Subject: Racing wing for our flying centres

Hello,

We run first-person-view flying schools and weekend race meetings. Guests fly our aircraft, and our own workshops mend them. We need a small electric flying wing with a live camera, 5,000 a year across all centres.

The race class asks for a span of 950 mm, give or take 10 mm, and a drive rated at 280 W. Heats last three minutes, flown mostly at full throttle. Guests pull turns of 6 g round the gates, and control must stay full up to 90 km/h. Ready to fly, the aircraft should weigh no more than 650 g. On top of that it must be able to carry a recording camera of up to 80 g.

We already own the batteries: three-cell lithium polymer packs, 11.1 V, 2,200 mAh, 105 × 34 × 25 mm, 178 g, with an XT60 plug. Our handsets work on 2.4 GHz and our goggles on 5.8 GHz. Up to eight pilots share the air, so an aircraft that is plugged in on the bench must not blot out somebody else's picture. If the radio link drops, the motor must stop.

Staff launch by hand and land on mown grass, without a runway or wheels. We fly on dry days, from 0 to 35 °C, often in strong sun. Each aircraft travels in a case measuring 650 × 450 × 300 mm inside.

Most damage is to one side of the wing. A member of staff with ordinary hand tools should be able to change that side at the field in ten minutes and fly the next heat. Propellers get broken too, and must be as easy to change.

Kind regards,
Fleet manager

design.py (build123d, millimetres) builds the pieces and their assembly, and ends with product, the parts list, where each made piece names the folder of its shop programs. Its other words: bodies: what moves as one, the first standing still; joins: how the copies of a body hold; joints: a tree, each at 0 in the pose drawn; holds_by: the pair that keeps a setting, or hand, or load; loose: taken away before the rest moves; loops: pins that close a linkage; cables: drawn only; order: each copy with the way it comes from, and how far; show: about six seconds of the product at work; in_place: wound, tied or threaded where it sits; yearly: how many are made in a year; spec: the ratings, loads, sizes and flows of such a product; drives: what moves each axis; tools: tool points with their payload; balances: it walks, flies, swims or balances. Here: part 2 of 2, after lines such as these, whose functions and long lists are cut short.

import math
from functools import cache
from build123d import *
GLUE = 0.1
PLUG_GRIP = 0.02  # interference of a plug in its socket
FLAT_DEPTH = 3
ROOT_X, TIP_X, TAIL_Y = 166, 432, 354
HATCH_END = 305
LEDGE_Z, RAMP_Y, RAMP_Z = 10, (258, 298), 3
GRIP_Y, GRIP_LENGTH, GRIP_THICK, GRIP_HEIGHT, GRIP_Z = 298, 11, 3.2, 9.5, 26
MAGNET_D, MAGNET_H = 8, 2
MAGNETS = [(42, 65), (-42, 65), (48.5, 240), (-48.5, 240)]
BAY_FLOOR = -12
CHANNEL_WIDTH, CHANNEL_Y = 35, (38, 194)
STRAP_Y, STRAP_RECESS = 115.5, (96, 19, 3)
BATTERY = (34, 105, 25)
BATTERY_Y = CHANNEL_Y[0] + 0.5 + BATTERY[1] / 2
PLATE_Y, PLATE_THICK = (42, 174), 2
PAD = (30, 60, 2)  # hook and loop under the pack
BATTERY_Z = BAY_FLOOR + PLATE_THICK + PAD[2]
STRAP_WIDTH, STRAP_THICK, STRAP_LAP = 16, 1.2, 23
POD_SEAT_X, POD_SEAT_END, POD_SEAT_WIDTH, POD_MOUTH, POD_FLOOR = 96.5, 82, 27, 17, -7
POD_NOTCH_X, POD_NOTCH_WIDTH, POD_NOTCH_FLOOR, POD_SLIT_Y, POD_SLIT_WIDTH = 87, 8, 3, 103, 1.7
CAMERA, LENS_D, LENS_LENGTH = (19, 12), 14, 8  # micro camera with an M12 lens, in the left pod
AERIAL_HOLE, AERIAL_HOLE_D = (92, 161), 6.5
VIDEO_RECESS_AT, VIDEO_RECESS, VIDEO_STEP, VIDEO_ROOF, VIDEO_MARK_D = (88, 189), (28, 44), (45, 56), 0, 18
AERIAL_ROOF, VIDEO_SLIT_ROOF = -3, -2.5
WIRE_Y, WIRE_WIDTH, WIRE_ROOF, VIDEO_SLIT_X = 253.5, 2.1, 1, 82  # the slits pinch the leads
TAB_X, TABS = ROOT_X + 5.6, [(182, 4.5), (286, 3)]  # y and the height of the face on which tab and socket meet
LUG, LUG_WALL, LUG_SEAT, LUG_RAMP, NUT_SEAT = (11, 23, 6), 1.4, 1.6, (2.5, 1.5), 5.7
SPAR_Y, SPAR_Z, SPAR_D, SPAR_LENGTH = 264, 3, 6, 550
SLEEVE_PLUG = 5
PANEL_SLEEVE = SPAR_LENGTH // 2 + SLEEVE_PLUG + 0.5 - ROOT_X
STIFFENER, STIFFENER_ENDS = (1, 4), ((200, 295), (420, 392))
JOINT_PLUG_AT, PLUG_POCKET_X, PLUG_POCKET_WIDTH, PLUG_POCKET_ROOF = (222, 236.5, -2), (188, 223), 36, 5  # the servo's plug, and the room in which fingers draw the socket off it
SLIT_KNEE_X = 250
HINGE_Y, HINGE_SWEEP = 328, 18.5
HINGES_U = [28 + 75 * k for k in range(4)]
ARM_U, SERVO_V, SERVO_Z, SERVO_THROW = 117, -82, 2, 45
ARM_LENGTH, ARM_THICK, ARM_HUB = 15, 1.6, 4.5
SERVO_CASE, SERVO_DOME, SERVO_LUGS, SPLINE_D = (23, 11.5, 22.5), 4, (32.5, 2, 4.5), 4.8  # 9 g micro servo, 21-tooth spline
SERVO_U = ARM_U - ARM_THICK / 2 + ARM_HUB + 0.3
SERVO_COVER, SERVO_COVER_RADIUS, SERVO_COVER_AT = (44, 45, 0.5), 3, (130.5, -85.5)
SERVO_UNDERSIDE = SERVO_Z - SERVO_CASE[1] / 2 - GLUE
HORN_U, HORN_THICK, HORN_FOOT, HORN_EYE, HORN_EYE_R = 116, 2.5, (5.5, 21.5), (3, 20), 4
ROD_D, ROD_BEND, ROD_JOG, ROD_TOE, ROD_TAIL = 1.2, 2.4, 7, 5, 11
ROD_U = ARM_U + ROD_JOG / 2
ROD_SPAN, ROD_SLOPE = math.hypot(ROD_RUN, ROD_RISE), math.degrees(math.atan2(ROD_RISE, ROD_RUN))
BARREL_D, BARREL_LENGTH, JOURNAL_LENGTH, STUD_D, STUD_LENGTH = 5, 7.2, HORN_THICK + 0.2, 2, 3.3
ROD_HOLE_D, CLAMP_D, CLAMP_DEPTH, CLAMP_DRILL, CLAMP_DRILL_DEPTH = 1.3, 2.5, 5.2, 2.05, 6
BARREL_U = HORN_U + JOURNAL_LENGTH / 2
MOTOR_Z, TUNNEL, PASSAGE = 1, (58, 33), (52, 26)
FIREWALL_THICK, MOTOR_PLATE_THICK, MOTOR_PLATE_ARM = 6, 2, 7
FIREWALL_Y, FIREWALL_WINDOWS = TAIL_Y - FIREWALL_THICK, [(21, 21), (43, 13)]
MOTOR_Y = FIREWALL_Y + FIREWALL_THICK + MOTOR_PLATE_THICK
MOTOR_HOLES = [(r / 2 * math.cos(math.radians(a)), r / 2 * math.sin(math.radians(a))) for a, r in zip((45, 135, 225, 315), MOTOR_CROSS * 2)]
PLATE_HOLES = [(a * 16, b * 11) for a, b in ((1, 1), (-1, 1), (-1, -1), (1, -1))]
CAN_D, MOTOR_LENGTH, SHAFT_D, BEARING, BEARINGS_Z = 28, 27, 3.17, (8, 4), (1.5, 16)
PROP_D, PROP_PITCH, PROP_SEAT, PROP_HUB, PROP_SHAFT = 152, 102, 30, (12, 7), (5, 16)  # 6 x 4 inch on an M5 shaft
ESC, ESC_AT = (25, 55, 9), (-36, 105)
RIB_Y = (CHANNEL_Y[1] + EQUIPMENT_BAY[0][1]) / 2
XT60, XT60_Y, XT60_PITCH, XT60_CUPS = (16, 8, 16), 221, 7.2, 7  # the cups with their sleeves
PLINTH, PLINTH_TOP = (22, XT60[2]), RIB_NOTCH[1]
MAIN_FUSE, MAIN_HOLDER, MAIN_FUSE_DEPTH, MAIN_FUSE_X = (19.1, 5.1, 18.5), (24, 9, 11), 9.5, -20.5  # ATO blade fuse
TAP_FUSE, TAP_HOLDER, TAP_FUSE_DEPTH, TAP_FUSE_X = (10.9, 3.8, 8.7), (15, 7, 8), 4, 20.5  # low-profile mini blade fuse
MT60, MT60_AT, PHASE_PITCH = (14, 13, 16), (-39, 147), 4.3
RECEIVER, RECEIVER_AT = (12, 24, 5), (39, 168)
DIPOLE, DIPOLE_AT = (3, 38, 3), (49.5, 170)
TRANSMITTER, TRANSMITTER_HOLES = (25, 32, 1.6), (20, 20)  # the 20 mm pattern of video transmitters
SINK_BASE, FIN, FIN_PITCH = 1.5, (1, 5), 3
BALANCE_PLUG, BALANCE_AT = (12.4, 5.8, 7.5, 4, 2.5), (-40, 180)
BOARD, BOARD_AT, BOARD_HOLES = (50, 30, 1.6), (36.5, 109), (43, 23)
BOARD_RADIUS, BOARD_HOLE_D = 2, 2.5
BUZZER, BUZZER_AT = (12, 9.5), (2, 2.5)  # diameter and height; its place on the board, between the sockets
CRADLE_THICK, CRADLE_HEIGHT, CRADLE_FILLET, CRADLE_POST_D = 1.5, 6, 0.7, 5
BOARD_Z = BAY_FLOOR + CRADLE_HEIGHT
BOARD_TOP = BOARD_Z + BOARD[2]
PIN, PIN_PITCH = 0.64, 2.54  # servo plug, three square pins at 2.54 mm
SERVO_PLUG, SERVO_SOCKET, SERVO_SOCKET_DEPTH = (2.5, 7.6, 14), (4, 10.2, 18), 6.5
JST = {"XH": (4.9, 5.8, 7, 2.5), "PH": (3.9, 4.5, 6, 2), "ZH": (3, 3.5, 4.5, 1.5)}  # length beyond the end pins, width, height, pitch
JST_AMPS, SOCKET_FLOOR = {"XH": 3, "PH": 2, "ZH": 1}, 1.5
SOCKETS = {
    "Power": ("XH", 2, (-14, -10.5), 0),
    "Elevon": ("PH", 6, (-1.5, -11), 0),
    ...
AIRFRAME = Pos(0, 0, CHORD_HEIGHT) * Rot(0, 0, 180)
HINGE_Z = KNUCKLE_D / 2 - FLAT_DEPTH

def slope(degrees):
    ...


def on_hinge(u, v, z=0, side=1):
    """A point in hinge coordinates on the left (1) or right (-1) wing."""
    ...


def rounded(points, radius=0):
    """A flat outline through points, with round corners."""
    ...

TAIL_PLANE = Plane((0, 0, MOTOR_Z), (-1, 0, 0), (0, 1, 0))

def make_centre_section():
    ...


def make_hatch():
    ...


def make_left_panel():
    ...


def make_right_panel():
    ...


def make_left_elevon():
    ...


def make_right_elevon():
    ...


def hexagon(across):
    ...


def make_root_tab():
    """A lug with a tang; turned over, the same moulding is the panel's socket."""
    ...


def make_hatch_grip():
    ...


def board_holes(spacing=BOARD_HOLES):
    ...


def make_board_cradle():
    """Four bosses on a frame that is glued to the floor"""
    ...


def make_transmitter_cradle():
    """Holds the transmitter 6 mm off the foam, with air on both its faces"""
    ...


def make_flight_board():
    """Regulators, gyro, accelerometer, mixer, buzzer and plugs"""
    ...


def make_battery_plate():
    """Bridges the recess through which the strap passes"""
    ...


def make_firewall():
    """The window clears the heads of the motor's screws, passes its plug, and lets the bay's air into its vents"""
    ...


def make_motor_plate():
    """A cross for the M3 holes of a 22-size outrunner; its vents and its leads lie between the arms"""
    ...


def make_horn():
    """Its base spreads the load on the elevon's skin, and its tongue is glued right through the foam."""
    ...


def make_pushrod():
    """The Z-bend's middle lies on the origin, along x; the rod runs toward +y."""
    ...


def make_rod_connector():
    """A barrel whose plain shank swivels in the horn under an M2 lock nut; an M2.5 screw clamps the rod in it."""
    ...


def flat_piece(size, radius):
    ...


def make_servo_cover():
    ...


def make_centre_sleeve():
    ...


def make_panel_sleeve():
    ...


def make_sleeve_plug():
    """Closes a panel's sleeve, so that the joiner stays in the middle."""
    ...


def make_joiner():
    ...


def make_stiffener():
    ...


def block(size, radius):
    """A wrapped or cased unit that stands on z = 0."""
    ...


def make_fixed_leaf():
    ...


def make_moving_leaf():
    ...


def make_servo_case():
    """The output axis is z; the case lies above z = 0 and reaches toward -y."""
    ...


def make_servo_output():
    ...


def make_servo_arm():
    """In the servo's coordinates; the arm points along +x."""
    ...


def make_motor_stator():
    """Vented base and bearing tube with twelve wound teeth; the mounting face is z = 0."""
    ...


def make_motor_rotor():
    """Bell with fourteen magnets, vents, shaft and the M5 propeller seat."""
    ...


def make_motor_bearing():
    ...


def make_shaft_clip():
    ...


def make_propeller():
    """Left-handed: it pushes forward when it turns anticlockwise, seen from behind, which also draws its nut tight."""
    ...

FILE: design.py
def make_battery_strap():
    width, height = BATTERY[0], BATTERY_Z + BATTERY[2] - BAY_FLOOR
    with BuildPart() as part:
        with BuildSketch(Plane.XZ) as loop:
            with Locations((0, height / 2)):
                RectangleRounded(width + 2 * STRAP_THICK, height + 2 * STRAP_THICK, 3)
                Rectangle(width, height, mode=Mode.SUBTRACT)
            fillet([v for v in loop.vertices() if abs(v.Y - height) < 0.01 and abs(v.X) < width / 2 + 0.01], 2)
            with Locations((-width / 2 - 1.5 * STRAP_THICK + 0.1, height / 2)):
                Rectangle(STRAP_THICK, STRAP_LAP)
        extrude(amount=STRAP_WIDTH / 2, both=True)
    return part.part


def make_camera():
    """Looks along -y; the body's front face is y = 0."""
    with BuildPart() as part:
        with BuildSketch(Plane.XZ):
            RectangleRounded(CAMERA[0], CAMERA[0], 1.5)
        extrude(amount=-CAMERA[1])
        with BuildSketch(Plane.XZ):
            Circle(LENS_D / 2)
        extrude(amount=LENS_LENGTH)
        with BuildSketch(Plane.XZ.offset(LENS_LENGTH)):
            Circle(LENS_D / 2 - 1.5)
        extrude(amount=-1, taper=30, mode=Mode.SUBTRACT)
    return part.part


def make_transmitter():
    """Hangs under z = 0, with the fins of its heat sink along the airstream; its stub aerial stands in the hole through the wing."""
    (width, length, board), (fin_thick, fin_height) = TRANSMITTER, FIN
    aerial = (VIDEO_RECESS_AT[0] - AERIAL_HOLE[0], AERIAL_HOLE[1] - VIDEO_RECESS_AT[1])
    with BuildPart() as part:
        with BuildSketch():
            Rectangle(width, length)
        extrude(amount=-board - SINK_BASE)
        with BuildSketch(Plane.XY.offset(-board - SINK_BASE)):
            with GridLocations(FIN_PITCH, 0, int(width / FIN_PITCH) + 1, 1):
                Rectangle(fin_thick, length)
        extrude(amount=-fin_height)
        with BuildSketch(Plane.XY.offset(-board)):
            with GridLocations(*TRANSMITTER_HOLES, 2, 2):
                Rectangle(6, 6)
        extrude(amount=-SINK_BASE - fin_height, mode=Mode.SUBTRACT)
        with GridLocations(*TRANSMITTER_HOLES, 2, 2):
            Hole(BOARD_HOLE_D / 2)
        with BuildSketch(Plane.XZ.offset(length / 2 - 1)):
            with Locations((aerial[0], -2.6)):
                Circle(2)
        extrude(amount=-aerial[1] - length / 2 + 1)
        with BuildSketch(Plane.XY.offset(-5)):
            with Locations(aerial):
                Circle(2.5)
        extrude(amount=26.5)
        fillet(part.edges().group_by(Axis.Z)[-1], 1.5)
    return part.part


def keyed(width, thick, corner):
    """A plug's section, with two corners cut so that it goes in one way only."""
    return rounded([(-width / 2, -thick / 2), (width / 2 - corner, -thick / 2), (width / 2, corner - thick / 2), (width / 2, thick / 2 - corner), (width / 2 - corner, thick / 2), (-width / 2, thick / 2)])


def power_plug(width, thick, length, male, cups=0):
    """One half of a keyed power plug; the halves meet at z = 0, and the male's shroud lies below. cups: the length of two sleeved solder cups."""
    back = -length if male else length / 2
    with BuildPart() as part:
        extrude(keyed(width, thick, thick / 4), amount=back, dir=(0, 0, 1))
        grip = 0 if male else PLUG_GRIP
        extrude(keyed(width - 2 + grip, thick - 2 + grip, thick / 6), amount=length * 0.45, dir=(0, 0, -1), mode=Mode.SUBTRACT if male else Mode.ADD)
        if cups:
            with BuildSketch(Plane.XY.offset(back)):
                with GridLocations(XT60_PITCH, 0, 2, 1):
                    Circle(2.6)
            extrude(amount=math.copysign(cups, back))
    return part.part


def fuse(size):
    with BuildPart() as part:
        Box(*size, align=(Align.CENTER, Align.CENTER, Align.MIN))
        chamfer(part.edges().group_by(Axis.Z)[0], 0.5)
    return part.part


def fuse_holder(size, fuse_size, depth):
    with BuildPart() as part:
        add(block(size, 1))
        with BuildSketch(Plane.XY.offset(size[2])):
            Rectangle(fuse_size[0], fuse_size[1] - PLUG_GRIP)
        extrude(amount=-depth, mode=Mode.SUBTRACT)
    return part.part


def make_servo_plug():
    """Stands on z = 0, with its three contacts along y."""
    thick, width, length = SERVO_PLUG
    with BuildPart() as part:
        with BuildSketch() as section:
            Rectangle(thick, width)
            chamfer(section.vertices().group_by(Axis.X)[-1], 0.7)
        extrude(amount=length)
        with BuildSketch():
            with GridLocations(0, PIN_PITCH, 1, 3):
                Rectangle(PIN - PLUG_GRIP, PIN - PLUG_GRIP)
        extrude(amount=6.5, mode=Mode.SUBTRACT)
    return part.part


def make_servo_socket():
    """The shrouded end of an extension lead; the plug bottoms at z = 0."""
    thick, width, length = SERVO_SOCKET
    with BuildPart() as part:
        with BuildSketch(Plane.XY.offset(SERVO_SOCKET_DEPTH - length)):
            RectangleRounded(thick, width, 0.5)
        extrude(amount=length)
        with BuildSketch() as section:
            Rectangle(SERVO_PLUG[0] + GLUE, SERVO_PLUG[1] + GLUE)
            chamfer(section.vertices().group_by(Axis.X)[-1], 0.7)
            with GridLocations(0, PIN_PITCH, 1, 3):
                Rectangle(PIN, PIN, mode=Mode.SUBTRACT)
        extrude(amount=length, mode=Mode.SUBTRACT)
        with BuildSketch(Plane.XY.offset(6)):
            Rectangle(1, 3 * PIN_PITCH - 1)
        extrude(amount=length, mode=Mode.SUBTRACT)
    return part.part


def jst(name):
    """Length, width, height, pins and pitch of one of the board's sockets."""
    series, pins, _, _ = SOCKETS[name]
    ends, width, height, pitch = JST[series]
    return ends + pitch * (pins - 1), width, height, pins, pitch


def jst_plug(length, width, height, pins, pitch):
    """Stands on z = 0, with a key along one side."""
    with BuildPart() as part:
        with BuildSketch():
            Rectangle(length - 1.4, width - 1.4)
            with Locations((0, width / 2 - 0.7)):
                Rectangle(pitch * (pins - 1), 1.4)
        extrude(amount=height)
    return part.part


def jst_socket(length, width, height, pins, pitch):
    with BuildPart() as part:
        Box(length, width, height, align=(Align.CENTER, Align.CENTER, Align.MIN))
        with Locations((0, 0, SOCKET_FLOOR)):
            add(jst_plug(length - PLUG_GRIP, width, height, pins, pitch), mode=Mode.SUBTRACT)
    return part.part


def make_buzzer():
    """Stands on z = 0, with its sound hole on top"""
    d, height = BUZZER
    with BuildPart() as part:
        Cylinder(d / 2, height, align=(Align.CENTER, Align.CENTER, Align.MIN))
        with Locations((0, 0, height)):
            Cylinder(1, 2, mode=Mode.SUBTRACT)
    return part.part


def make_magnet():
    with BuildPart() as part:
        Cylinder(MAGNET_D / 2, MAGNET_H, align=(Align.CENTER, Align.CENTER, Align.MIN))
        chamfer(part.edges().filter_by(GeomType.CIRCLE), 0.15)
    return part.part


def screw(d, length, head_d, head_h, crown, key=0, point=0):
    """The head bears on z = 0. With key a hexagon socket, without it a cross recess."""
    tip = (d / 2 - 0.12 * d, -length, -length + 0.12 * d) if not point else (0.2, -length, point - length)
    with BuildPart() as part:
        with BuildSketch(Plane.XZ):
            Polygon((0, -length), tip[:2], (d / 2, tip[2]), (d / 2, 0), (head_d / 2, 0), (head_d / 2, head_h), (0, head_h), align=None)
        revolve(axis=Axis.Z)
        fillet(part.edges().group_by(Axis.Z)[-1], crown)
        with BuildSketch(Plane.XY.offset(head_h)):
            if key:
                RegularPolygon(key / 2, 6, major_radius=False)
            else:
                Rectangle(head_d / 2, d / 5)
                Rectangle(d / 5, head_d / 2)
        extrude(amount=-0.55 * head_h, mode=Mode.SUBTRACT)
    return part.part


def nut(d, across, height, collar=0):
    with BuildPart() as part:
        extrude(hexagon(across), amount=height)
        if collar:
            with BuildSketch(Plane.XY.offset(height)):
                Circle(across * 0.47)
            extrude(amount=collar, taper=20)
        Cylinder(d / 2, 4 * height, mode=Mode.SUBTRACT)
    return part.part


def washer(bore, d, thick):
    with BuildPart() as part:
        with BuildSketch():
            Circle(d / 2)
            Circle(bore / 2, mode=Mode.SUBTRACT)
        extrude(amount=thick)
    return part.part


# Places

SIDES = (1, -1)


def outboard(side, u, v, z):
    """A frame on the linkage whose z points outboard along the hinge and whose y points aft; x is down on the left, up on the right."""
    along, aft = on_hinge(1, 0, 0, side) - on_hinge(0, 0, 0, side), on_hinge(0, 1, 0, side) - on_hinge(0, 0, 0, side)
    return AIRFRAME * Plane(on_hinge(u, v, z, side), aft.cross(along), along).location


def level(side, u, v, z):
    """A level frame on the linkage whose y points aft."""
    return AIRFRAME * Pos(on_hinge(u, v, z, side)) * Rot(0, 0, side * HINGE_SWEEP)


def servo_place(side):
    return outboard(side, SERVO_U, SERVO_V, SERVO_Z)


def arm_place(side):
    return servo_place(side) * Rot(0, 0, 90 + 90 * side)


def rod_place(side):
    return level(side, ARM_U, SERVO_V, SERVO_Z + ARM_LENGTH) * Rot(ROD_SLOPE, 0, 0) * Rot(0, 90 - 90 * side, 0)


def connector_place(side):
    return outboard(side, BARREL_U, *HORN_EYE) * Rot(0, 0, side * ROD_SLOPE)


def horn_place(side):
    return level(side, HORN_U, *HORN_EYE) * Plane.YZ.location


def tab_place(side, y, z):
    return AIRFRAME * Pos(side * TAB_X, y, z) * Rot(0, 0, 90 - 90 * side)


def stiffener_place(side):
    (x0, y0), (x1, y1) = STIFFENER_ENDS
    return AIRFRAME * Pos(side * (x0 + x1) / 2, (y0 + y1) / 2, STIFFENER[1] / 2 - FLAT_DEPTH) * Rot(0, 0, side * math.degrees(math.atan2(y1 - y0, x1 - x0)))


def joint_plug_place(side):
    x, y, z = JOINT_PLUG_AT
    return AIRFRAME * Pos(side * (x - SERVO_SOCKET_DEPTH), y, z) * Rot(0, side * 90, 0)


def at(x, y, z):
    return AIRFRAME * Pos(x, y, z)


def on_board(x, y, z=BOARD_TOP):
    return at(*BOARD_AT, z) * BOARD_TURN * Pos(x, y)


def socket_place(name, lift=0):
    _, _, place, angle = SOCKETS[name]
    return on_board(*place, BOARD_TOP + lift) * Rot(0, 0, angle)


def on_rib(x, lift=0):
    """On the last rib, lying fore and aft."""
    return at(x, RIB_Y, LEDGE_Z + lift) * Rot(0, 0, 90)


SPAR = at(0, SPAR_Y, SPAR_Z) * Rot(0, 90, 0)
FIREWALL = AIRFRAME * TAIL_PLANE.offset(FIREWALL_Y).location
MOTOR = AIRFRAME * TAIL_PLANE.offset(MOTOR_Y).location
MAIN_PLUG = at(0, XT60_Y, PLINTH_TOP + XT60[1] / 2) * Plane.XZ.location
PHASE_PLUG = at(*MT60_AT, LEDGE_Z + MT60[1] / 2) * Plane.XZ.location
FLIP, BOARD_TURN = Rot(0, 180, 0), Rot(0, 0, -90)
VIDEO = at(-VIDEO_RECESS_AT[0], VIDEO_RECESS_AT[1], VIDEO_ROOF)
ALL_HINGES = [level(side, u, 0, HINGE_Z) for side in SIDES for u in HINGES_U]
ALL_TABS = [(side, y, z) for side in SIDES for y, z in TABS]

if __name__ == "__main__":
    root_tab, magnet, board_screw = make_root_tab(), make_magnet(), screw(2.2, 6.5, 4.2, 1.8, 0.8, point=1.75)
    assembly = Compound(children=[
        AIRFRAME * make_centre_section(),  # Centre section-1
        AIRFRAME * make_hatch(),  # Hatch-1
        at(0, GRIP_Y, GRIP_Z) * make_hatch_grip(),  # Hatch grip-1
        *[at(x, y, LEDGE_Z - drop) * magnet for drop in (MAGNET_H, 0) for x, y in MAGNETS],  # Magnet
        AIRFRAME * make_left_panel(),  # Left panel-1
        AIRFRAME * make_right_panel(),  # Right panel-1
        AIRFRAME * make_left_elevon(),  # Left elevon-1
        AIRFRAME * make_right_elevon(),  # Right elevon-1
        *[place * make_fixed_leaf() for place in ALL_HINGES],  # Fixed leaf
        *[place * make_moving_leaf() for place in ALL_HINGES],  # Moving leaf
        SPAR * make_joiner(),  # Joiner-1
        SPAR * make_centre_sleeve(),  # Centre sleeve-1
        *[SPAR * Pos(0, 0, side * (ROOT_X + PANEL_SLEEVE / 2)) * make_panel_sleeve() for side in SIDES],  # Panel sleeve
        *[SPAR * Pos(0, 0, side * (ROOT_X + PANEL_SLEEVE - SLEEVE_PLUG / 2)) * make_sleeve_plug() for side in SIDES],  # Sleeve plug
        *[stiffener_place(side) * make_stiffener() for side in SIDES],  # Stiffener
        *[tab_place(*tab) * root_tab for tab in ALL_TABS],  # Root tab
        *[tab_place(*tab) * FLIP * root_tab for tab in ALL_TABS],  # Root socket
        *[tab_place(*tab) * Pos(0, 0, LUG_SEAT) * screw(3, 8, 5.5, 3, 0.3, key=2.5) for tab in ALL_TABS],  # Wing screw
        *[tab_place(*tab) * FLIP * Pos(0, 0, LUG_SEAT) * nut(3, 5.5, 2.4, 1.6) for tab in ALL_TABS],  # Wing screw nut
        *[servo_place(side) * make_servo_case() for side in SIDES],  # Servo case
        *[arm_place(side) * make_servo_output() for side in SIDES],  # Servo output
        *[arm_place(side) * make_servo_arm() for side in SIDES],  # Servo arm
        *[arm_place(side) * Pos(0, 0, -ARM_HUB - 0.3) * FLIP * screw(2, 5, 4, 1.6, 0.85) for side in SIDES],  # Arm screw
        *[level(side, *SERVO_COVER_AT, SERVO_UNDERSIDE - SERVO_COVER[2]) * make_servo_cover() for side in SIDES],  # Servo cover
        *[rod_place(side) * make_pushrod() for side in SIDES],  # Pushrod
        *[horn_place(side) * make_horn() for side in SIDES],  # Horn
        *[connector_place(side) * make_rod_connector() for side in SIDES],  # Rod connector
        *[connector_place(side) * Pos(0, 0, ROD_U - BARREL_U + ROD_D / 2 + 4) * screw(CLAMP_D, 4, 4.5, 2.5, 0.25, key=2) for side in SIDES],  # Clamp screw
        *[connector_place(side) * FLIP * Pos(0, 0, JOURNAL_LENGTH) * washer(2.2, 5, 0.3) for side in SIDES],  # Connector washer
        *[connector_place(side) * FLIP * Pos(0, 0, JOURNAL_LENGTH + 0.3) * nut(STUD_D, 4, 1.6, 0.6) for side in SIDES],  # Connector nut
        FIREWALL * make_firewall(),  # Firewall-1
        MOTOR * Pos(0, 0, -MOTOR_PLATE_THICK) * make_motor_plate(),  # Motor plate-1
        *[MOTOR * Pos(x, y) * screw(2.9, 9.5, 5.6, 2.4, 1.2, point=2.3) for x, y in PLATE_HOLES],  # Plate screw
        *[MOTOR * Pos(x, y, -MOTOR_PLATE_THICK) * FLIP * screw(3, 6, 5.5, 3, 0.3, key=2.5) for x, y in MOTOR_HOLES],  # Motor screw
        MOTOR * make_motor_stator(),  # Motor stator-1
        MOTOR * make_motor_rotor(),  # Motor rotor-1
        *[MOTOR * Pos(0, 0, z) * make_motor_bearing() for z in BEARINGS_Z],  # Motor bearing
        MOTOR * Pos(0, 0, BEARINGS_Z[0] - 0.62) * make_shaft_clip(),  # Shaft clip-1
        MOTOR * Pos(0, 0, PROP_SEAT) * make_propeller(),  # Propeller-1
        MOTOR * Pos(0, 0, PROP_SEAT + PROP_HUB[1]) * washer(5.3, 10, 1),  # Propeller washer-1
        MOTOR * Pos(0, 0, PROP_SEAT + PROP_HUB[1] + 1) * nut(PROP_SHAFT[0], 8, 4.7, 1.5),  # Propeller nut-1
        at(0, sum(PLATE_Y) / 2, BAY_FLOOR) * make_battery_plate(),  # Battery plate-1
        at(0, sum(PLATE_Y) / 2, BAY_FLOOR + PLATE_THICK) * flat_piece(PAD, 2),  # Battery pad-1
        at(0, BATTERY_Y, BATTERY_Z) * block(BATTERY, 2),  # Battery-1
        at(0, STRAP_Y, BAY_FLOOR) * make_battery_strap(),  # Battery strap-1
        at(*BALANCE_AT, BAY_FLOOR + BALANCE_PLUG[1] / 2 - 0.7) * Plane.YZ.location * jst_plug(*BALANCE_PLUG),  # Balance plug-1
        MAIN_PLUG * power_plug(*XT60, male=False, cups=XT60_CUPS),  # Battery plug-1
        MAIN_PLUG * power_plug(*XT60, male=True, cups=XT60_CUPS),  # Main plug-1
        on_rib(MAIN_FUSE_X) * fuse_holder(MAIN_HOLDER, MAIN_FUSE, MAIN_FUSE_DEPTH),  # Fuse holder-1
        on_rib(MAIN_FUSE_X, MAIN_HOLDER[2] - MAIN_FUSE_DEPTH) * fuse(MAIN_FUSE),  # Main fuse-1
        on_rib(TAP_FUSE_X) * fuse_holder(TAP_HOLDER, TAP_FUSE, TAP_FUSE_DEPTH),  # Tap fuse holder-1
        on_rib(TAP_FUSE_X, TAP_HOLDER[2] - TAP_FUSE_DEPTH) * fuse(TAP_FUSE),  # Tap fuse-1
        at(*ESC_AT, BAY_FLOOR) * block(ESC, 2),  # Speed controller-1
        PHASE_PLUG * power_plug(*MT60, male=True),  # Motor plug-1
        PHASE_PLUG * power_plug(*MT60, male=False),  # Phase socket-1
        at(*RECEIVER_AT, BAY_FLOOR) * block(RECEIVER, 1),  # Receiver-1
        at(*DIPOLE_AT, BAY_FLOOR) * block(DIPOLE, 1),  # Receiver aerial-1
        at(POD_SEAT_X, POD_SEAT_END - CAMERA[1], POD_FLOOR + CAMERA[0] / 2) * make_camera(),  # Camera-1
        VIDEO * FLIP * make_transmitter_cradle(),  # Transmitter cradle-1
        VIDEO * Pos(0, 0, -CRADLE_HEIGHT) * make_transmitter(),  # Video transmitter-1
        *[VIDEO * FLIP * Pos(x, y, CRADLE_HEIGHT + TRANSMITTER[2]) * board_screw for x, y in board_holes(TRANSMITTER_HOLES)],  # Transmitter screw
        on_board(0, 0, BAY_FLOOR) * make_board_cradle(),  # Board cradle-1
        on_board(0, 0, BOARD_Z) * make_flight_board(),  # Flight board-1
        on_board(*BUZZER_AT) * make_buzzer(),  # Buzzer-1
        *[on_board(x, y) * board_screw for x, y in board_holes()],  # Board screw
        *[joint_plug_place(side) * make_servo_plug() for side in SIDES],  # Servo plug
        *[joint_plug_place(side) * make_servo_socket() for side in SIDES],  # Extension socket
        socket_place("Power") * jst_socket(*jst("Power")),  # Power socket-1
        socket_place("Power", SOCKET_FLOOR) * jst_plug(*jst("Power")),  # Power plug-1
        socket_place("Elevon") * jst_socket(*jst("Elevon")),  # Elevon socket-1
        socket_place("Elevon", SOCKET_FLOOR) * jst_plug(*jst("Elevon")),  # Elevon plug-1
        socket_place("Throttle") * jst_socket(*jst("Throttle")),  # Throttle socket-1
        socket_place("Throttle", SOCKET_FLOOR) * jst_plug(*jst("Throttle")),  # Throttle plug-1
        socket_place("Receiver") * jst_socket(*jst("Receiver")),  # Receiver socket-1
        socket_place("Receiver", SOCKET_FLOOR) * jst_plug(*jst("Receiver")),  # Receiver plug-1
        socket_place("Camera") * jst_socket(*jst("Camera")),  # Camera socket-1
        socket_place("Camera", SOCKET_FLOOR) * jst_plug(*jst("Camera")),  # Camera plug-1
        socket_place("Video") * jst_socket(*jst("Video")),  # Video socket-1
        socket_place("Video", SOCKET_FLOOR) * jst_plug(*jst("Video")),  # Video plug-1
    ])


UP, DOWN, AFT = (0, 0, 1), (0, 0, -1), (0, -1, 0)
WINGS = [(1, 1, "Left"), (2, -1, "Right")]  # number of the copies, side, name
MOTOR_UNIT = "brushless outrunner motor 2212, 2200 rpm/V, 11.1 V, 280 W, 32 A for 10 s"
HINGE_UNIT = "pinned nylon hinge 11 x 28"
SERVO_UNIT = "metal-gear micro servo 9 g, 5 V, 0.2 N m"


def world(*point):
    return [round(v, 4) for v in at(*point).position]


def way(place, direction=(0, 0, 1)):
    """A direction of a placed piece, in the product's frame."""
    return [round(v, 6) for v in (place * Pos(direction)).position - place.position]


def copies(name, *numbers):
    return [f"{name}-{k}" for k in numbers]


def made(material, finish, name, **more):
    return {"folder": name.lower().replace(" ", "_"), "material": material, "finish": finish, **more}


def bought(what, finish, grams, **more):
    return {"bought": what, "finish": finish, "grams": grams, **more}


def thread(male, d, pitch, start, end, x=0, y=0):
    return {"male": male, "d": d, "pitch": pitch, "from": [x, y, start], "to": [x, y, end]}


def lead(d, colours, *corners):
    """One core for each colour, bundled along straight runs, with bends of a little over three diameters."""
    colours, corners = colours.split(), [Vector(world(*c)) for c in corners]
    runs = [(b - a).normalized() for a, b in zip(corners, corners[1:])]
    spread = 0.52 * d / math.sin(math.pi / len(colours)) if len(colours) > 1 else 0
    for k, colour in enumerate(colours):
        aside = Plane((0, 0, 0), z_dir=runs[0]).x_dir.rotate(Axis((0, 0, 0), runs[0]), 360 * k / len(colours)) * spread
        through = [(corners[0] + aside, runs[0])]
        for corner, before, after in zip(corners[1:], runs, runs[1:]):
            angle = before.get_angle(after)
            reach = max(3.2 * (d + spread) * slope(angle / 2), 1.5)
            through.append((corner - before * reach + aside, before))
            aside = aside.rotate(Axis((0, 0, 0), before.cross(after)), angle) if angle > 0.01 else aside
            through.append((corner + after * reach + aside, after))
        through.append((corners[-1] + aside, runs[-1]))
        yield {"d": d, "finish": f"{colour} rubber", "through": [["frame", [round(v, 2) for v in p], [round(v, 4) for v in t]] for p, t in through]}


def into_plug(name, lane_z, along=0):
    """The last two corners of a lead that comes down from its lane into a plug on the board."""
    x, y, z = (AIRFRAME.inverse() * socket_place(name, SOCKET_FLOOR + jst(name)[2]) * Pos(along, 0)).position
    return (x, y, lane_z), (x, y, z)


def power_leads():
    """From the pack to the main plug; from its cups through the fuses to speed controller and board; on to the motor."""
    plug_z, cup_x, pack_end, esc_top, lane_z = PLINTH_TOP + XT60[1] / 2, XT60_PITCH / 2, BATTERY_Y + BATTERY[1] / 2, BAY_FLOOR + ESC[2], LEDGE_Z + 3.5
    front_cups, rear_cups = XT60_Y - XT60[2] / 2 - XT60_CUPS, XT60_Y + XT60[2] + XT60_CUPS
    loop_y, esc_in, esc_out = rear_cups + 11, ESC_AT[1] - ESC[1] / 2 + 4, ESC_AT[1] + ESC[1] / 2 - 5
    for pole, colour in ((1, "red"), (-1, "black")):
        z = plug_z + 3.5 + 2.2 * pole
        yield from lead(3.3, colour, (12 * pole, pack_end, z), (12 * pole, pack_end + 16, z), (-cup_x * pole, CHANNEL_Y[1] - 6, z), (-cup_x * pole, front_cups - 4, plug_z), (-cup_x * pole, front_cups, plug_z))
    yield from lead(1, "red blue yellow black", (-14, pack_end, -4), (-14, pack_end + 12, -4), (-20, BALANCE_AT[1], BAY_FLOOR + 2.5), (BALANCE_AT[0] + BALANCE_PLUG[2], BALANCE_AT[1], BAY_FLOOR + 2.5))
    yield from lead(3.3, "red", (-cup_x, rear_cups, plug_z), (-cup_x, loop_y, plug_z), (MAIN_FUSE_X, loop_y, lane_z), (MAIN_FUSE_X, RIB_Y + MAIN_HOLDER[0] / 2, lane_z))
    yield from lead(3.3, "red", (MAIN_FUSE_X, RIB_Y - MAIN_HOLDER[0] / 2, lane_z), (MAIN_FUSE_X, 183, lane_z), (-29.5, 168, lane_z), (-29.5, esc_in, lane_z), (-29.5, esc_in, esc_top))
    yield from lead(3.3, "black", (cup_x, rear_cups, plug_z), (cup_x, loop_y, plug_z), (-13, loop_y, lane_z), (-13, 186, lane_z), (-25.5, 165, lane_z), (-25.5, esc_in, lane_z), (-25.5, esc_in, esc_top))
    yield from lead(2.4, "red", (-cup_x, rear_cups - 3, plug_z + 2.6), (-cup_x, rear_cups - 3, lane_z), (TAP_FUSE_X, 226, lane_z), (TAP_FUSE_X, RIB_Y + TAP_HOLDER[0] / 2, lane_z))
    plus, minus = into_plug("Power", lane_z - 1.5, -JST["XH"][3] / 2), into_plug("Power", lane_z + 0.5, JST["XH"][3] / 2)
    yield from lead(1.5, "red", (TAP_FUSE_X, RIB_Y - TAP_HOLDER[0] / 2, lane_z), (TAP_FUSE_X, 186, lane_z), (plus[0][0], 172, plus[0][2]), *plus)
    yield from lead(1.5, "black", (cup_x, rear_cups - 2, plug_z + 2.6), (cup_x, rear_cups - 2, 9), (minus[0][0], 236, 9), (minus[0][0], 216, minus[0][2]), *minus)
    for k, colour in ((1, "red"), (0, "yellow"), (-1, "black")):
        step, pin_z = PHASE_PITCH * k, LEDGE_Z + MT60[1] / 2 + (-2 if k else 2)
        x, z, base_x = MT60_AT[0] + step, MOTOR_Z + step, math.sqrt((CAN_D / 2 - 0.5) ** 2 - step ** 2)
        yield from lead(3, colour, (x, esc_out, esc_top), (x, esc_out, pin_z), (x, MT60_AT[1] - MT60[2] / 2, pin_z))
        yield from lead(3, colour, (x, MT60_AT[1] + MT60[2], pin_z), (x, 174, pin_z), (step - 33, RIB_Y, lane_z - 1.5), (step - 31, 240, lane_z - 1.5), (step - 25, SPAR_Y + 6, lane_z - 3.5),
                        (-18, HATCH_END - 5, z), (-18, MOTOR_Y - 1, z), (-base_x, MOTOR_Y + 2.5, z))


def signal_leads():
    """Leads from the right side cross the floor behind the main plug, and run forward to the board over the left ribs."""
    servo_cores, lane_z, floor_z = "brown red orange", LEDGE_Z + 2, BAY_FLOOR + 1.5
    plug_x, plug_y, slit_z = JOINT_PLUG_AT
    u, v = SERVO_U + SERVO_DOME + SERVO_CASE[2] - 3, SERVO_V + SERVO_CASE[1] / 2 - SERVO_CASE[0]
    through_bay = {
        1: [(33, WIRE_Y, slit_z), (33, 238, lane_z), (33, 118, lane_z), *into_plug("Elevon", lane_z, 3)],
        -1: [(-36, WIRE_Y, slit_z), (-24, WIRE_Y + 1.5, floor_z + 1), (18, WIRE_Y + 1.5, floor_z + 1), (29.5, 236, lane_z), (29.5, 123, lane_z), *into_plug("Elevon", lane_z, -3)],
    }
    for side in SIDES:
        yield from lead(1, servo_cores, (side * (plug_x - SERVO_SOCKET_DEPTH + SERVO_PLUG[2]), plug_y, slit_z), (side * SLIT_KNEE_X, plug_y, slit_z), on_hinge(u, v - 14, slit_z, side), on_hinge(u, v, slit_z, side))
        bow = [(plug_x - SERVO_SOCKET[2], plug_y), (PLUG_POCKET_X[0] + 10, plug_y), (PLUG_POCKET_X[0] + 7, WIRE_Y - 1.5), (ROOT_X + 3, WIRE_Y)]
        yield from lead(1, servo_cores, *((side * x, y, slit_z) for x, y in bow), *through_bay[side])
    esc_x, esc_y = ESC_AT[0] - ESC[0] / 2 + 2.5, ESC_AT[1] + 8
    yield from lead(1, "black white", (esc_x, esc_y, BAY_FLOOR + ESC[2]), (esc_x, esc_y, lane_z), (-49, 130, lane_z), (-49, 180, lane_z), (-42, 211, lane_z), (-33, 248, floor_z), (26, 248, floor_z),
                    (40, 213, lane_z), (40, 110, lane_z), *into_plug("Throttle", lane_z))
    radio_x, radio_y, radio_top = RECEIVER_AT[0] + 4, RECEIVER_AT[1], BAY_FLOOR + RECEIVER[2]
    yield from lead(0.8, servo_cores, (radio_x + 0.5, radio_y - 8, radio_top), (radio_x + 0.5, radio_y - 8, lane_z), *into_plug("Receiver", lane_z))
    yield from lead(1.1, "grey", (radio_x, radio_y + 9, radio_top), (radio_x, radio_y + 9, 0), (DIPOLE_AT[0], 186, 0), (DIPOLE_AT[0], 186, BAY_FLOOR + DIPOLE[2]))
    pod_x, pod_z = POD_NOTCH_X + 1.5, POD_NOTCH_FLOOR + 2.2
    yield from lead(0.8, "black red yellow", (pod_x, POD_SEAT_END, pod_z), (pod_x, POD_SLIT_Y, pod_z), (51, POD_SLIT_Y, pod_z), (46, 97, lane_z - 2), *into_plug("Camera", lane_z - 2))
    video_y, video_z = VIDEO_RECESS_AT[1] + TRANSMITTER[1] / 2, VIDEO_SLIT_ROOF - 2.2
    yield from lead(0.8, "black red yellow green", (-VIDEO_SLIT_X, video_y, VIDEO_ROOF - CRADLE_HEIGHT - 1.5), (-VIDEO_SLIT_X, video_y + 15, video_z), (-VIDEO_SLIT_X, WIRE_Y, video_z), (-38, WIRE_Y, video_z),
                    (-28, WIRE_Y - 2.5, floor_z), (27, WIRE_Y - 2.5, floor_z), (36.5, 222, lane_z), *into_plug("Video", lane_z))


def hinge_numbers(k):
    return range((k - 1) * len(HINGES_U) + 1, k * len(HINGES_U) + 1)


def wing_joins(k, side, name):
    """Servo, plug and cover sit in hot-melt glue, which lets go with alcohol; the hinges' glue keys through the holes in their leaves."""
    panel, elevon, tabs = f"{name} panel-1", f"{name} elevon-1", (2 * k - 1, 2 * k)
    return [
        [f"Panel sleeve-{k}", panel, "overmould"],
        *([piece, panel, "glue"] for piece in (f"Stiffener-{k}", f"Servo case-{k}", f"Servo cover-{k}", f"Servo plug-{k}", *copies("Root socket", *tabs), *copies("Fixed leaf", *hinge_numbers(k)))),
        *([piece, "Centre section-1", "glue"] for piece in copies("Root tab", *tabs)),
        *([f"Wing screw nut-{n}", f"Root socket-{n}", "glue"] for n in tabs),
        *([piece, elevon, "glue"] for piece in (f"Horn-{k}", *copies("Moving leaf", *hinge_numbers(k)))),
        [f"Sleeve plug-{k}", f"Panel sleeve-{k}", "glue"],
        [f"Servo plug-{k}", f"Extension socket-{k}", "press"],
    ]


def wing_joints(k, side, name):
    axis, name = way(level(side, 0, 0, 0), (1, 0, 0)), name.lower()
    return [
        {"name": f"{name} servo", "type": "hinge", "on": "frame", "moves": f"{name} servo arm", "at": world(*on_hinge(ARM_U, SERVO_V, SERVO_Z, side)), "axis": axis, "range": [-SERVO_THROW, SERVO_THROW]},
        {"name": f"{name} rod", "type": "hinge", "on": f"{name} servo arm", "moves": f"{name} pushrod", "at": list(rod_place(side).position), "axis": axis, "range": [-50, 50]},
        {"name": f"{name} elevon", "type": "hinge", "on": "frame", "moves": f"{name} elevon", "at": world(*on_hinge(HORN_U, 0, HINGE_Z, side)), "axis": axis, "range": [-31, 31]},
    ]


def put(pieces, source, travel):
    return {"put": [pieces] if isinstance(pieces, str) else pieces, "from": list(source), "travel": travel}

def wing_order(k, side, name):
    out, inward, tabs = way(servo_place(side)), way(servo_place(side), (0, 0, -1)), (2 * k - 1, 2 * k)
    return [
        {"group": f"servo {k}", "steps": [{"put": [f"Servo case-{k}", f"Servo output-{k}"]}, put(f"Servo arm-{k}", inward, 10), put(f"Arm screw-{k}", inward, 12)]},
        {"group": f"elevon {k}", "steps": [{"put": [f"{name} elevon-1"]}, put(f"Horn-{k}", UP, 20), *(put([f"Moving leaf-{n}", f"Fixed leaf-{n}"], DOWN, 10) for n in hinge_numbers(k))]},
        *({"group": f"socket {n}", "steps": [{"put": [f"Root socket-{n}"]}, put(f"Wing screw nut-{n}", DOWN, 8)]} for n in tabs),
        {"group": f"panel {k}", "steps": [
            {"put": [f"Panel sleeve-{k}"]},
            {"put": [f"{name} panel-1"], "in_place": "poured"},
            put(f"Sleeve plug-{k}", (side, 0, 0), PANEL_SLEEVE + SLEEVE_PLUG),
            put([f"Stiffener-{k}", f"Servo plug-{k}"], DOWN, 15),
            *(put(f"@socket {n}", (side, 0, 0), 35) for n in tabs),
            put(f"@servo {k}", DOWN, 35),
            put(f"Servo cover-{k}", DOWN, 10),
            put(f"@elevon {k}", DOWN, 40),
            put(f"Rod connector-{k}", out, 12),
            put(f"Connector washer-{k}", inward, 10),
            put(f"Connector nut-{k}", inward, 10),
            {"put": [f"Pushrod-{k}"], "in_place": "threaded"},
            put(f"Clamp screw-{k}", out, 10),
        ]},
        put(f"@panel {k}", (-side, 0, 0), 130),
        put(copies("Wing screw", *tabs), UP, 20),
        {"put": [f"Extension socket-{k}"], "path": [[side * (SERVO_SOCKET_DEPTH + 1), 0, 0], [0, 0, -20]]},
    ]


FOAM_PIECES = ["Centre section", "Hatch", *(f"{name} {piece}" for _, _, name in WINGS for piece in ("panel", "elevon"))]

product = {
    "name": "FPV flying wing, 950 mm span",
    "yearly": 5000,
    "pieces": {
        **{name: made("foam", "#f2f2ee plastic", name) for name in FOAM_PIECES},
        "Hatch grip": made("ASA", "black plastic", "Hatch grip"),
        "Root tab": made("ASA", "white plastic", "Root tab"),
        "Root socket": made("ASA", "black plastic", "Root tab"),
        "Board cradle": made("ABS", "black plastic", "Board cradle"),
        "Transmitter cradle": made("ASA", "black plastic", "Transmitter cradle"),
        "Servo cover": made("ABS", "white plastic", "Servo cover"),
        "Centre sleeve": made("phenolic laminate", "#6b4a2b plastic", "Centre sleeve"),
        "Panel sleeve": made("phenolic laminate", "#6b4a2b plastic", "Panel sleeve"),
        "Sleeve plug": made("beech", "beech", "Sleeve plug"),
        "Battery plate": made("plywood", "plywood", "Battery plate"),
        "Firewall": made("plywood", "plywood", "Firewall"),
        "Horn": made("ASA", "#e8e2c8 plastic", "Horn"),
        "Motor plate": made("aluminium 5052-H32", "aluminium", "Motor plate"),
        "Pushrod": made("stainless spring steel 301", "stainless steel", "Pushrod"),
        "Rod connector": made("brass C360", "brass", "Rod connector", threads=[
            thread(True, STUD_D, 0.4, -JOURNAL_LENGTH - STUD_LENGTH, -JOURNAL_LENGTH), thread(False, CLAMP_D, 0.45, BARREL_LENGTH, BARREL_LENGTH - CLAMP_DEPTH)]),
        "Flight board": made("FR4", "green plastic", "Flight board"),
        "Joiner": bought("carbon fibre tube 6 x 4 x 550", "black plastic", 13, material="carbon fibre"),
        "Stiffener": bought("carbon fibre strip 4 x 1 x 240", "black plastic", 1.5, material="carbon fibre"),
        "Fixed leaf": bought(HINGE_UNIT, "white plastic", 0.2, material="PA6"),
        "Moving leaf": bought(HINGE_UNIT, "white plastic", 0.15, material="PA6"),
        "Magnet": {"bought": f"MAGNET {MAGNET_D}x{MAGNET_H}"},
        "Wing screw": {"bought": "ISO4762 M3x8", "finish": "blackened steel"},
        "Wing screw nut": {"bought": "ISO10511 M3"},
        "Servo case": bought(SERVO_UNIT, "black plastic", 7.5),
        "Servo output": bought(SERVO_UNIT, "brass", 1.5, threads=[thread(False, 2, 0.4, ARM_THICK - ARM_HUB - 0.3, 1)]),
        "Servo arm": bought("nylon servo arm, 21-tooth spline", "white plastic", 0.3, material="PA6"),
        "Arm screw": {"bought": "ISO7045 M2x5"},
        "Clamp screw": {"bought": "ISO4762 M2.5x4", "finish": "blackened steel"},  # set with thread-locker
        "Connector washer": {"bought": "ISO7089 M2"},
        "Connector nut": {"bought": "ISO10511 M2"},
        "Plate screw": {"bought": "TAPPING 2.9x9.5"},
        "Motor screw": {"bought": "ISO4762 M3x6", "finish": "blackened steel"},  # set with thread-locker
        "Motor stator": bought(MOTOR_UNIT, "copper", 28, threads=[thread(False, 3, 0.5, 0, 5, x, y) for x, y in MOTOR_HOLES]),
        "Motor rotor": bought(MOTOR_UNIT, "black paint", 22, threads=[thread(True, PROP_SHAFT[0], 0.8, PROP_SEAT + sum(PROP_SHAFT[1:]), PROP_SEAT + PROP_HUB[1] - 2)]),
        "Motor bearing": bought(MOTOR_UNIT, "steel", 0.8),
        "Shaft clip": bought(MOTOR_UNIT, "blackened steel", 0.1),
        "Propeller": bought("pusher propeller 6 x 4 inch, left-handed, 5 mm bore", "light grey plastic", 4, material="PA6-GF30"),
        "Propeller washer": {"bought": "ISO7089 M5"},
        "Propeller nut": {"bought": "ISO7040 M5"},
        "Battery": bought("lithium polymer battery 3S 11.1 V 2200 mAh 30C", "#3a3d4a plastic", 178),
        "Battery strap": bought("hook-and-loop strap 16 x 150", "black fabric", 2, material="fabric"),
        "Battery pad": bought("self-adhesive hook-and-loop pad 30 x 60", "white fabric", 1, material="fabric"),
        "Balance plug": bought("JST XH plug, 4 pins", "white plastic", 0.4),
        "Battery plug": bought("XT60 plug, female, 60 A", "yellow plastic", 3.5),
        "Main plug": bought("XT60 plug, male, 60 A", "yellow plastic", 3.5),
        "Fuse holder": bought("in-line holder for an ATO blade fuse, 40 A", "black plastic", 4),
        "Main fuse": bought("ATO blade fuse 40 A 32 V", "orange plastic", 1.4),
        "Tap fuse holder": bought("in-line holder for a low-profile mini blade fuse, 20 A", "black plastic", 1.5),
        "Tap fuse": bought("low-profile mini blade fuse 3 A 32 V", "#7a4fa0 plastic", 0.4),
        "Speed controller": bought("brushless speed controller 40 A, 2S to 4S, with brake and low-voltage cut-off", "black plastic", 26),
        "Motor plug": bought("MT60 plug, 3 poles, male, 30 A, 60 A peak", "yellow plastic", 3),
        "Phase socket": bought("MT60 socket, 3 poles, female, 30 A, 60 A peak", "yellow plastic", 3),
        "Receiver": bought("2.4 GHz radio receiver 5 V 0.3 W, serial output with failsafe", "#23324d plastic", 3),
        "Receiver aerial": bought("2.4 GHz sleeve dipole antenna", "light grey plastic", 0.6),
        "Camera": bought("micro FPV camera 19 x 19, M12 lens, 5 to 24 V 0.6 W", "light grey plastic", 9),
        "Video transmitter": bought("5.8 GHz video transmitter with finned heat sink, stub aerial and pit mode, 7 to 24 V 2 W", "black plastic", 12),
        "Buzzer": bought("buzzer 12 x 9.5, 5 V, 30 mA, 85 dB at 10 cm", "black plastic", 2),
        "Transmitter screw": {"bought": "TAPPING 2.2x6.5"},
        "Board screw": {"bought": "TAPPING 2.2x6.5"},
        "Servo plug": bought("servo plug, 3 pins, 2.54 mm", "black plastic", 0.4),
        "Extension socket": bought("servo extension socket, 3 pins, 2.54 mm", "black plastic", 0.8),
        **{f"{name} {half}": bought(f"JST {series} {half}, {pins} pins, {JST_AMPS[series]} A", "white plastic", grams)
           for name, (series, pins, _, _) in SOCKETS.items() for half, grams in (("socket", 0.3), ("plug", 0.2))},
    },
    "bodies": {
        "frame": ["Centre section-1"],
        "hatch": ["Hatch-1", "Hatch grip-1", *copies("Magnet", 5, 6, 7, 8)],
        "propeller": ["Motor rotor-1", "Shaft clip-1", "Propeller-1", "Propeller washer-1", "Propeller nut-1"],
        **{f"{name.lower()} {body}": pieces for k, _, name in WINGS for body, pieces in (
            ("servo arm", [f"Servo output-{k}", f"Servo arm-{k}", f"Arm screw-{k}"]),
            ("pushrod", [f"Pushrod-{k}", f"Rod connector-{k}", f"Clamp screw-{k}", f"Connector washer-{k}", f"Connector nut-{k}"]),
            ("elevon", [f"{name} elevon-1", f"Horn-{k}", *copies("Moving leaf", *hinge_numbers(k))]))},
    },
    "joins": [
        ["Centre sleeve-1", "Centre section-1", "overmould"],
        *([piece, "Centre section-1", "glue"] for piece in ("Firewall-1", "Battery plate-1", "Board cradle-1", "Transmitter cradle-1", "Main plug-1", *copies("Magnet", 1, 2, 3, 4))),
        # These units stick on double-sided tape, and peel off to be changed
        *([piece, "Centre section-1", "glue"] for piece in ("Camera-1", "Speed controller-1", "Receiver-1", "Receiver aerial-1", "Fuse holder-1", "Tap fuse holder-1", "Phase socket-1")),
        *([piece, "Hatch-1", "glue"] for piece in ("Hatch grip-1", *copies("Magnet", 5, 6, 7, 8))),
        *(join for wing in WINGS for join in wing_joins(*wing)),
        ["Battery pad-1", "Battery plate-1", "glue"],
        # The strap closes on itself by hook and loop
        ["Battery strap-1", "Battery-1", "tie"],
        ["Battery strap-1", "Battery plate-1", "tie"],
        *([f"{name} socket-1", "Flight board-1", "solder"] for name in SOCKETS),
        ["Buzzer-1", "Flight board-1", "solder"],
        # Plugs and fuses are held by their sprung contacts, and are drawn by hand
        ["Battery plug-1", "Main plug-1", "press"],
        ["Main fuse-1", "Fuse holder-1", "press"],
        ["Tap fuse-1", "Tap fuse holder-1", "press"],
        ["Motor plug-1", "Phase socket-1", "press"],
        *([f"{name} plug-1", f"{name} socket-1", "press"] for name in SOCKETS),
    ],
    "joints": [
        {"name": "propeller", "type": "hinge", "on": "frame", "moves": "propeller", "at": world(0, MOTOR_Y + MOTOR_LENGTH / 2, MOTOR_Z), "axis": AFT},
        *(joint for wing in WINGS for joint in wing_joints(*wing)),
        {"name": "hatch", "type": "slide", "on": "frame", "moves": "hatch", "at": world(0, HATCH_END / 2, LEDGE_Z), "axis": UP, "range": [0, 90], "loose": True, "holds_by": ["Magnet-5", "Magnet-1"]},
    ],
    "loops": [{"between": [f"{name.lower()} pushrod", f"{name.lower()} elevon"], "at": world(*on_hinge(HORN_U, *HORN_EYE, side)), "axis": way(level(side, 0, 0, 0), (1, 0, 0))} for _, side, name in WINGS],
    "drives": [
        {"joint": "propeller", "by": ["Motor stator-1", "Motor rotor-1"], "rated": 0.1, "peak": 0.13, "speed": 120000, "brake": False},
        *({"joint": f"{name.lower()} servo", "by": [f"Servo case-{k}", f"Servo output-{k}"], "rated": 0.12, "peak": 0.2, "speed": 550, "brake": False} for k, _, name in WINGS),
    ],
    "tools": [{"on": "Centre section-1", "at": world(-POD_SEAT_X, POD_SEAT_END - 10, 0), "payload_kg": 0.08}],
    "balances": True,
    # Rails: 11.1 V, 66 A from the battery through the XT60 plug, which is the isolator. 5 V, 2 A and 3.3 V, 0.6 A from the flight board.
    # Motor, 25 A and 32 A at peak: 40 A fuse and 40 A speed controller on 14 AWG leads; three 16 AWG phases through the MT60 plug. It has no encoder and brakes electrically.
    # The pack, like all flight packs, has no protection chip: each branch is fused at the main plug, and the speed controller stops the motor at 3.2 V a cell.
    # Flight board, 1.1 A: its own branch, so that the elevons outlive a motor fault; 16 AWG from the XT60 to the 3 A fuse, and 22 AWG from there to J1 (XH 2).
    # Servos, 5 V, 0.8 A each, with their own driver and potentiometer: one forked lead from J2 (PH 6), with a keyed socket in each panel's plug pocket.
    # Speed controller's throttle lead: J3 (PH 2). Receiver, 5 V: J4 (ZH 3); loss of signal cuts the throttle. Camera, 5 V: J5 (PH 3). Gyro, accelerometer and buzzer are on the board.
    # Video transmitter, 11.1 V filtered: J6 (PH 4); the fourth core keeps it in pit mode until the throttle is armed.
    "cables": [*power_leads(), *signal_leads()],
    "order": [
        {"put": ["Centre sleeve-1"]},
        {"put": ["Centre section-1"], "in_place": "poured"},
        put(["Receiver-1", "Receiver aerial-1"], UP, 60),
        put(copies("Root tab", 1, 2), (-1, 0, 0), 30),
        put(copies("Root tab", 3, 4), (1, 0, 0), 30),
        put(copies("Magnet", 1, 2, 3, 4), UP, 30),
        put("Camera-1", UP, 35),
        put(["Battery plate-1", "Board cradle-1", "Speed controller-1"], UP, 60),
        put("Battery pad-1", UP, 60),
        put("Transmitter cradle-1", DOWN, 30),
        put("Video transmitter-1", DOWN, 45),
        put(copies("Transmitter screw", 1, 2, 3, 4), DOWN, 25),
        put("Firewall-1", AFT, 50),
        {"group": "motor", "steps": [
            {"put": ["Motor stator-1", "Motor rotor-1", "Shaft clip-1", *copies("Motor bearing", 1, 2)]},
            put("Motor plate-1", (0, 1, 0), 10),
            put(copies("Motor screw", 1, 2, 3, 4), (0, 1, 0), 12),
        ]},
        put("@motor", AFT, 50),
        put(copies("Plate screw", 1, 2, 3, 4), AFT, 60),
        {"group": "board", "steps": [{"put": ["Flight board-1"]}, put(["Buzzer-1", *(f"{name} socket-1" for name in SOCKETS)], UP, 15)]},
        put("@board", UP, 60),
        put(copies("Board screw", 1, 2, 3, 4), UP, 50),
        put([f"{name} plug-1" for name in SOCKETS], UP, 40),
        put(["Phase socket-1", "Main plug-1", "Fuse holder-1", "Tap fuse holder-1"], UP, 40),
        put(["Main fuse-1", "Tap fuse-1"], UP, 30),
        {"put": ["Motor plug-1"], "path": [[0, -MT60[2] / 2, 0], [0, 0, 30]]},
        put("Joiner-1", (1, 0, 0), SPAR_LENGTH),
        *(step for wing in WINGS for step in wing_order(*wing)),
        put("Propeller-1", AFT, 25),
        put("Propeller washer-1", AFT, 20),
        put("Propeller nut-1", AFT, 20),
        put(["Battery-1", "Balance plug-1"], UP, 60),
        {"put": ["Battery strap-1"], "in_place": "wound"},
        {"put": ["Battery plug-1"], "path": [[0, 7.5, 0], [0, 0, 40]]},
        {"group": "lid", "steps": [{"put": ["Hatch-1"]}, put("Hatch grip-1", UP, 15), put(copies("Magnet", 5, 6, 7, 8), DOWN, 10)]},
        put("@lid", UP, 60),
    ],
    "show": [
        {"move": {"hatch": 80}, "seconds": 0.8},
        {"move": {"hatch": 0}, "seconds": 0.7},
        {"move": {"propeller": 720, "left servo": 40, "right servo": 40}, "seconds": 0.9, "steady": True},
        {"move": {"propeller": 1800, "left servo": -40, "right servo": -40}, "seconds": 1.1, "steady": True},
        {"move": {"propeller": 2880, "left servo": 40, "right servo": -40}, "seconds": 1, "steady": True},
        {"move": {"propeller": 3960, "left servo": -40, "right servo": 40}, "seconds": 1.1, "steady": True},
        {"move": {"propeller": 4680, "left servo": 0, "right servo": 0}, "seconds": 0.8, "steady": True},
    ],
    "spec": {
        "size": [950, 497, None],
        "grams": 590,
        "volts": 11.1,
        "watts": 280,
        "work": [{"drive": f"{name.lower()} servo", "by": "motor", "out": f"{name.lower()} elevon", "travel": 50, "newtons": 45, "rated": 120} for _, _, name in WINGS],  # hinge moment at 90 km/h
        "loads": [
            *({"on": f"{name} panel-1", "newtons": 9, "way": list(UP), "at": world(side * 290, 275, 0)} for _, side, name in WINGS),  # lift in a turn at 6 g
            {"on": "Motor plate-1", "newtons": 8, "way": [0, 1, 0], "at": world(0, MOTOR_Y, MOTOR_Z)},  # static thrust
        ],
    },
}
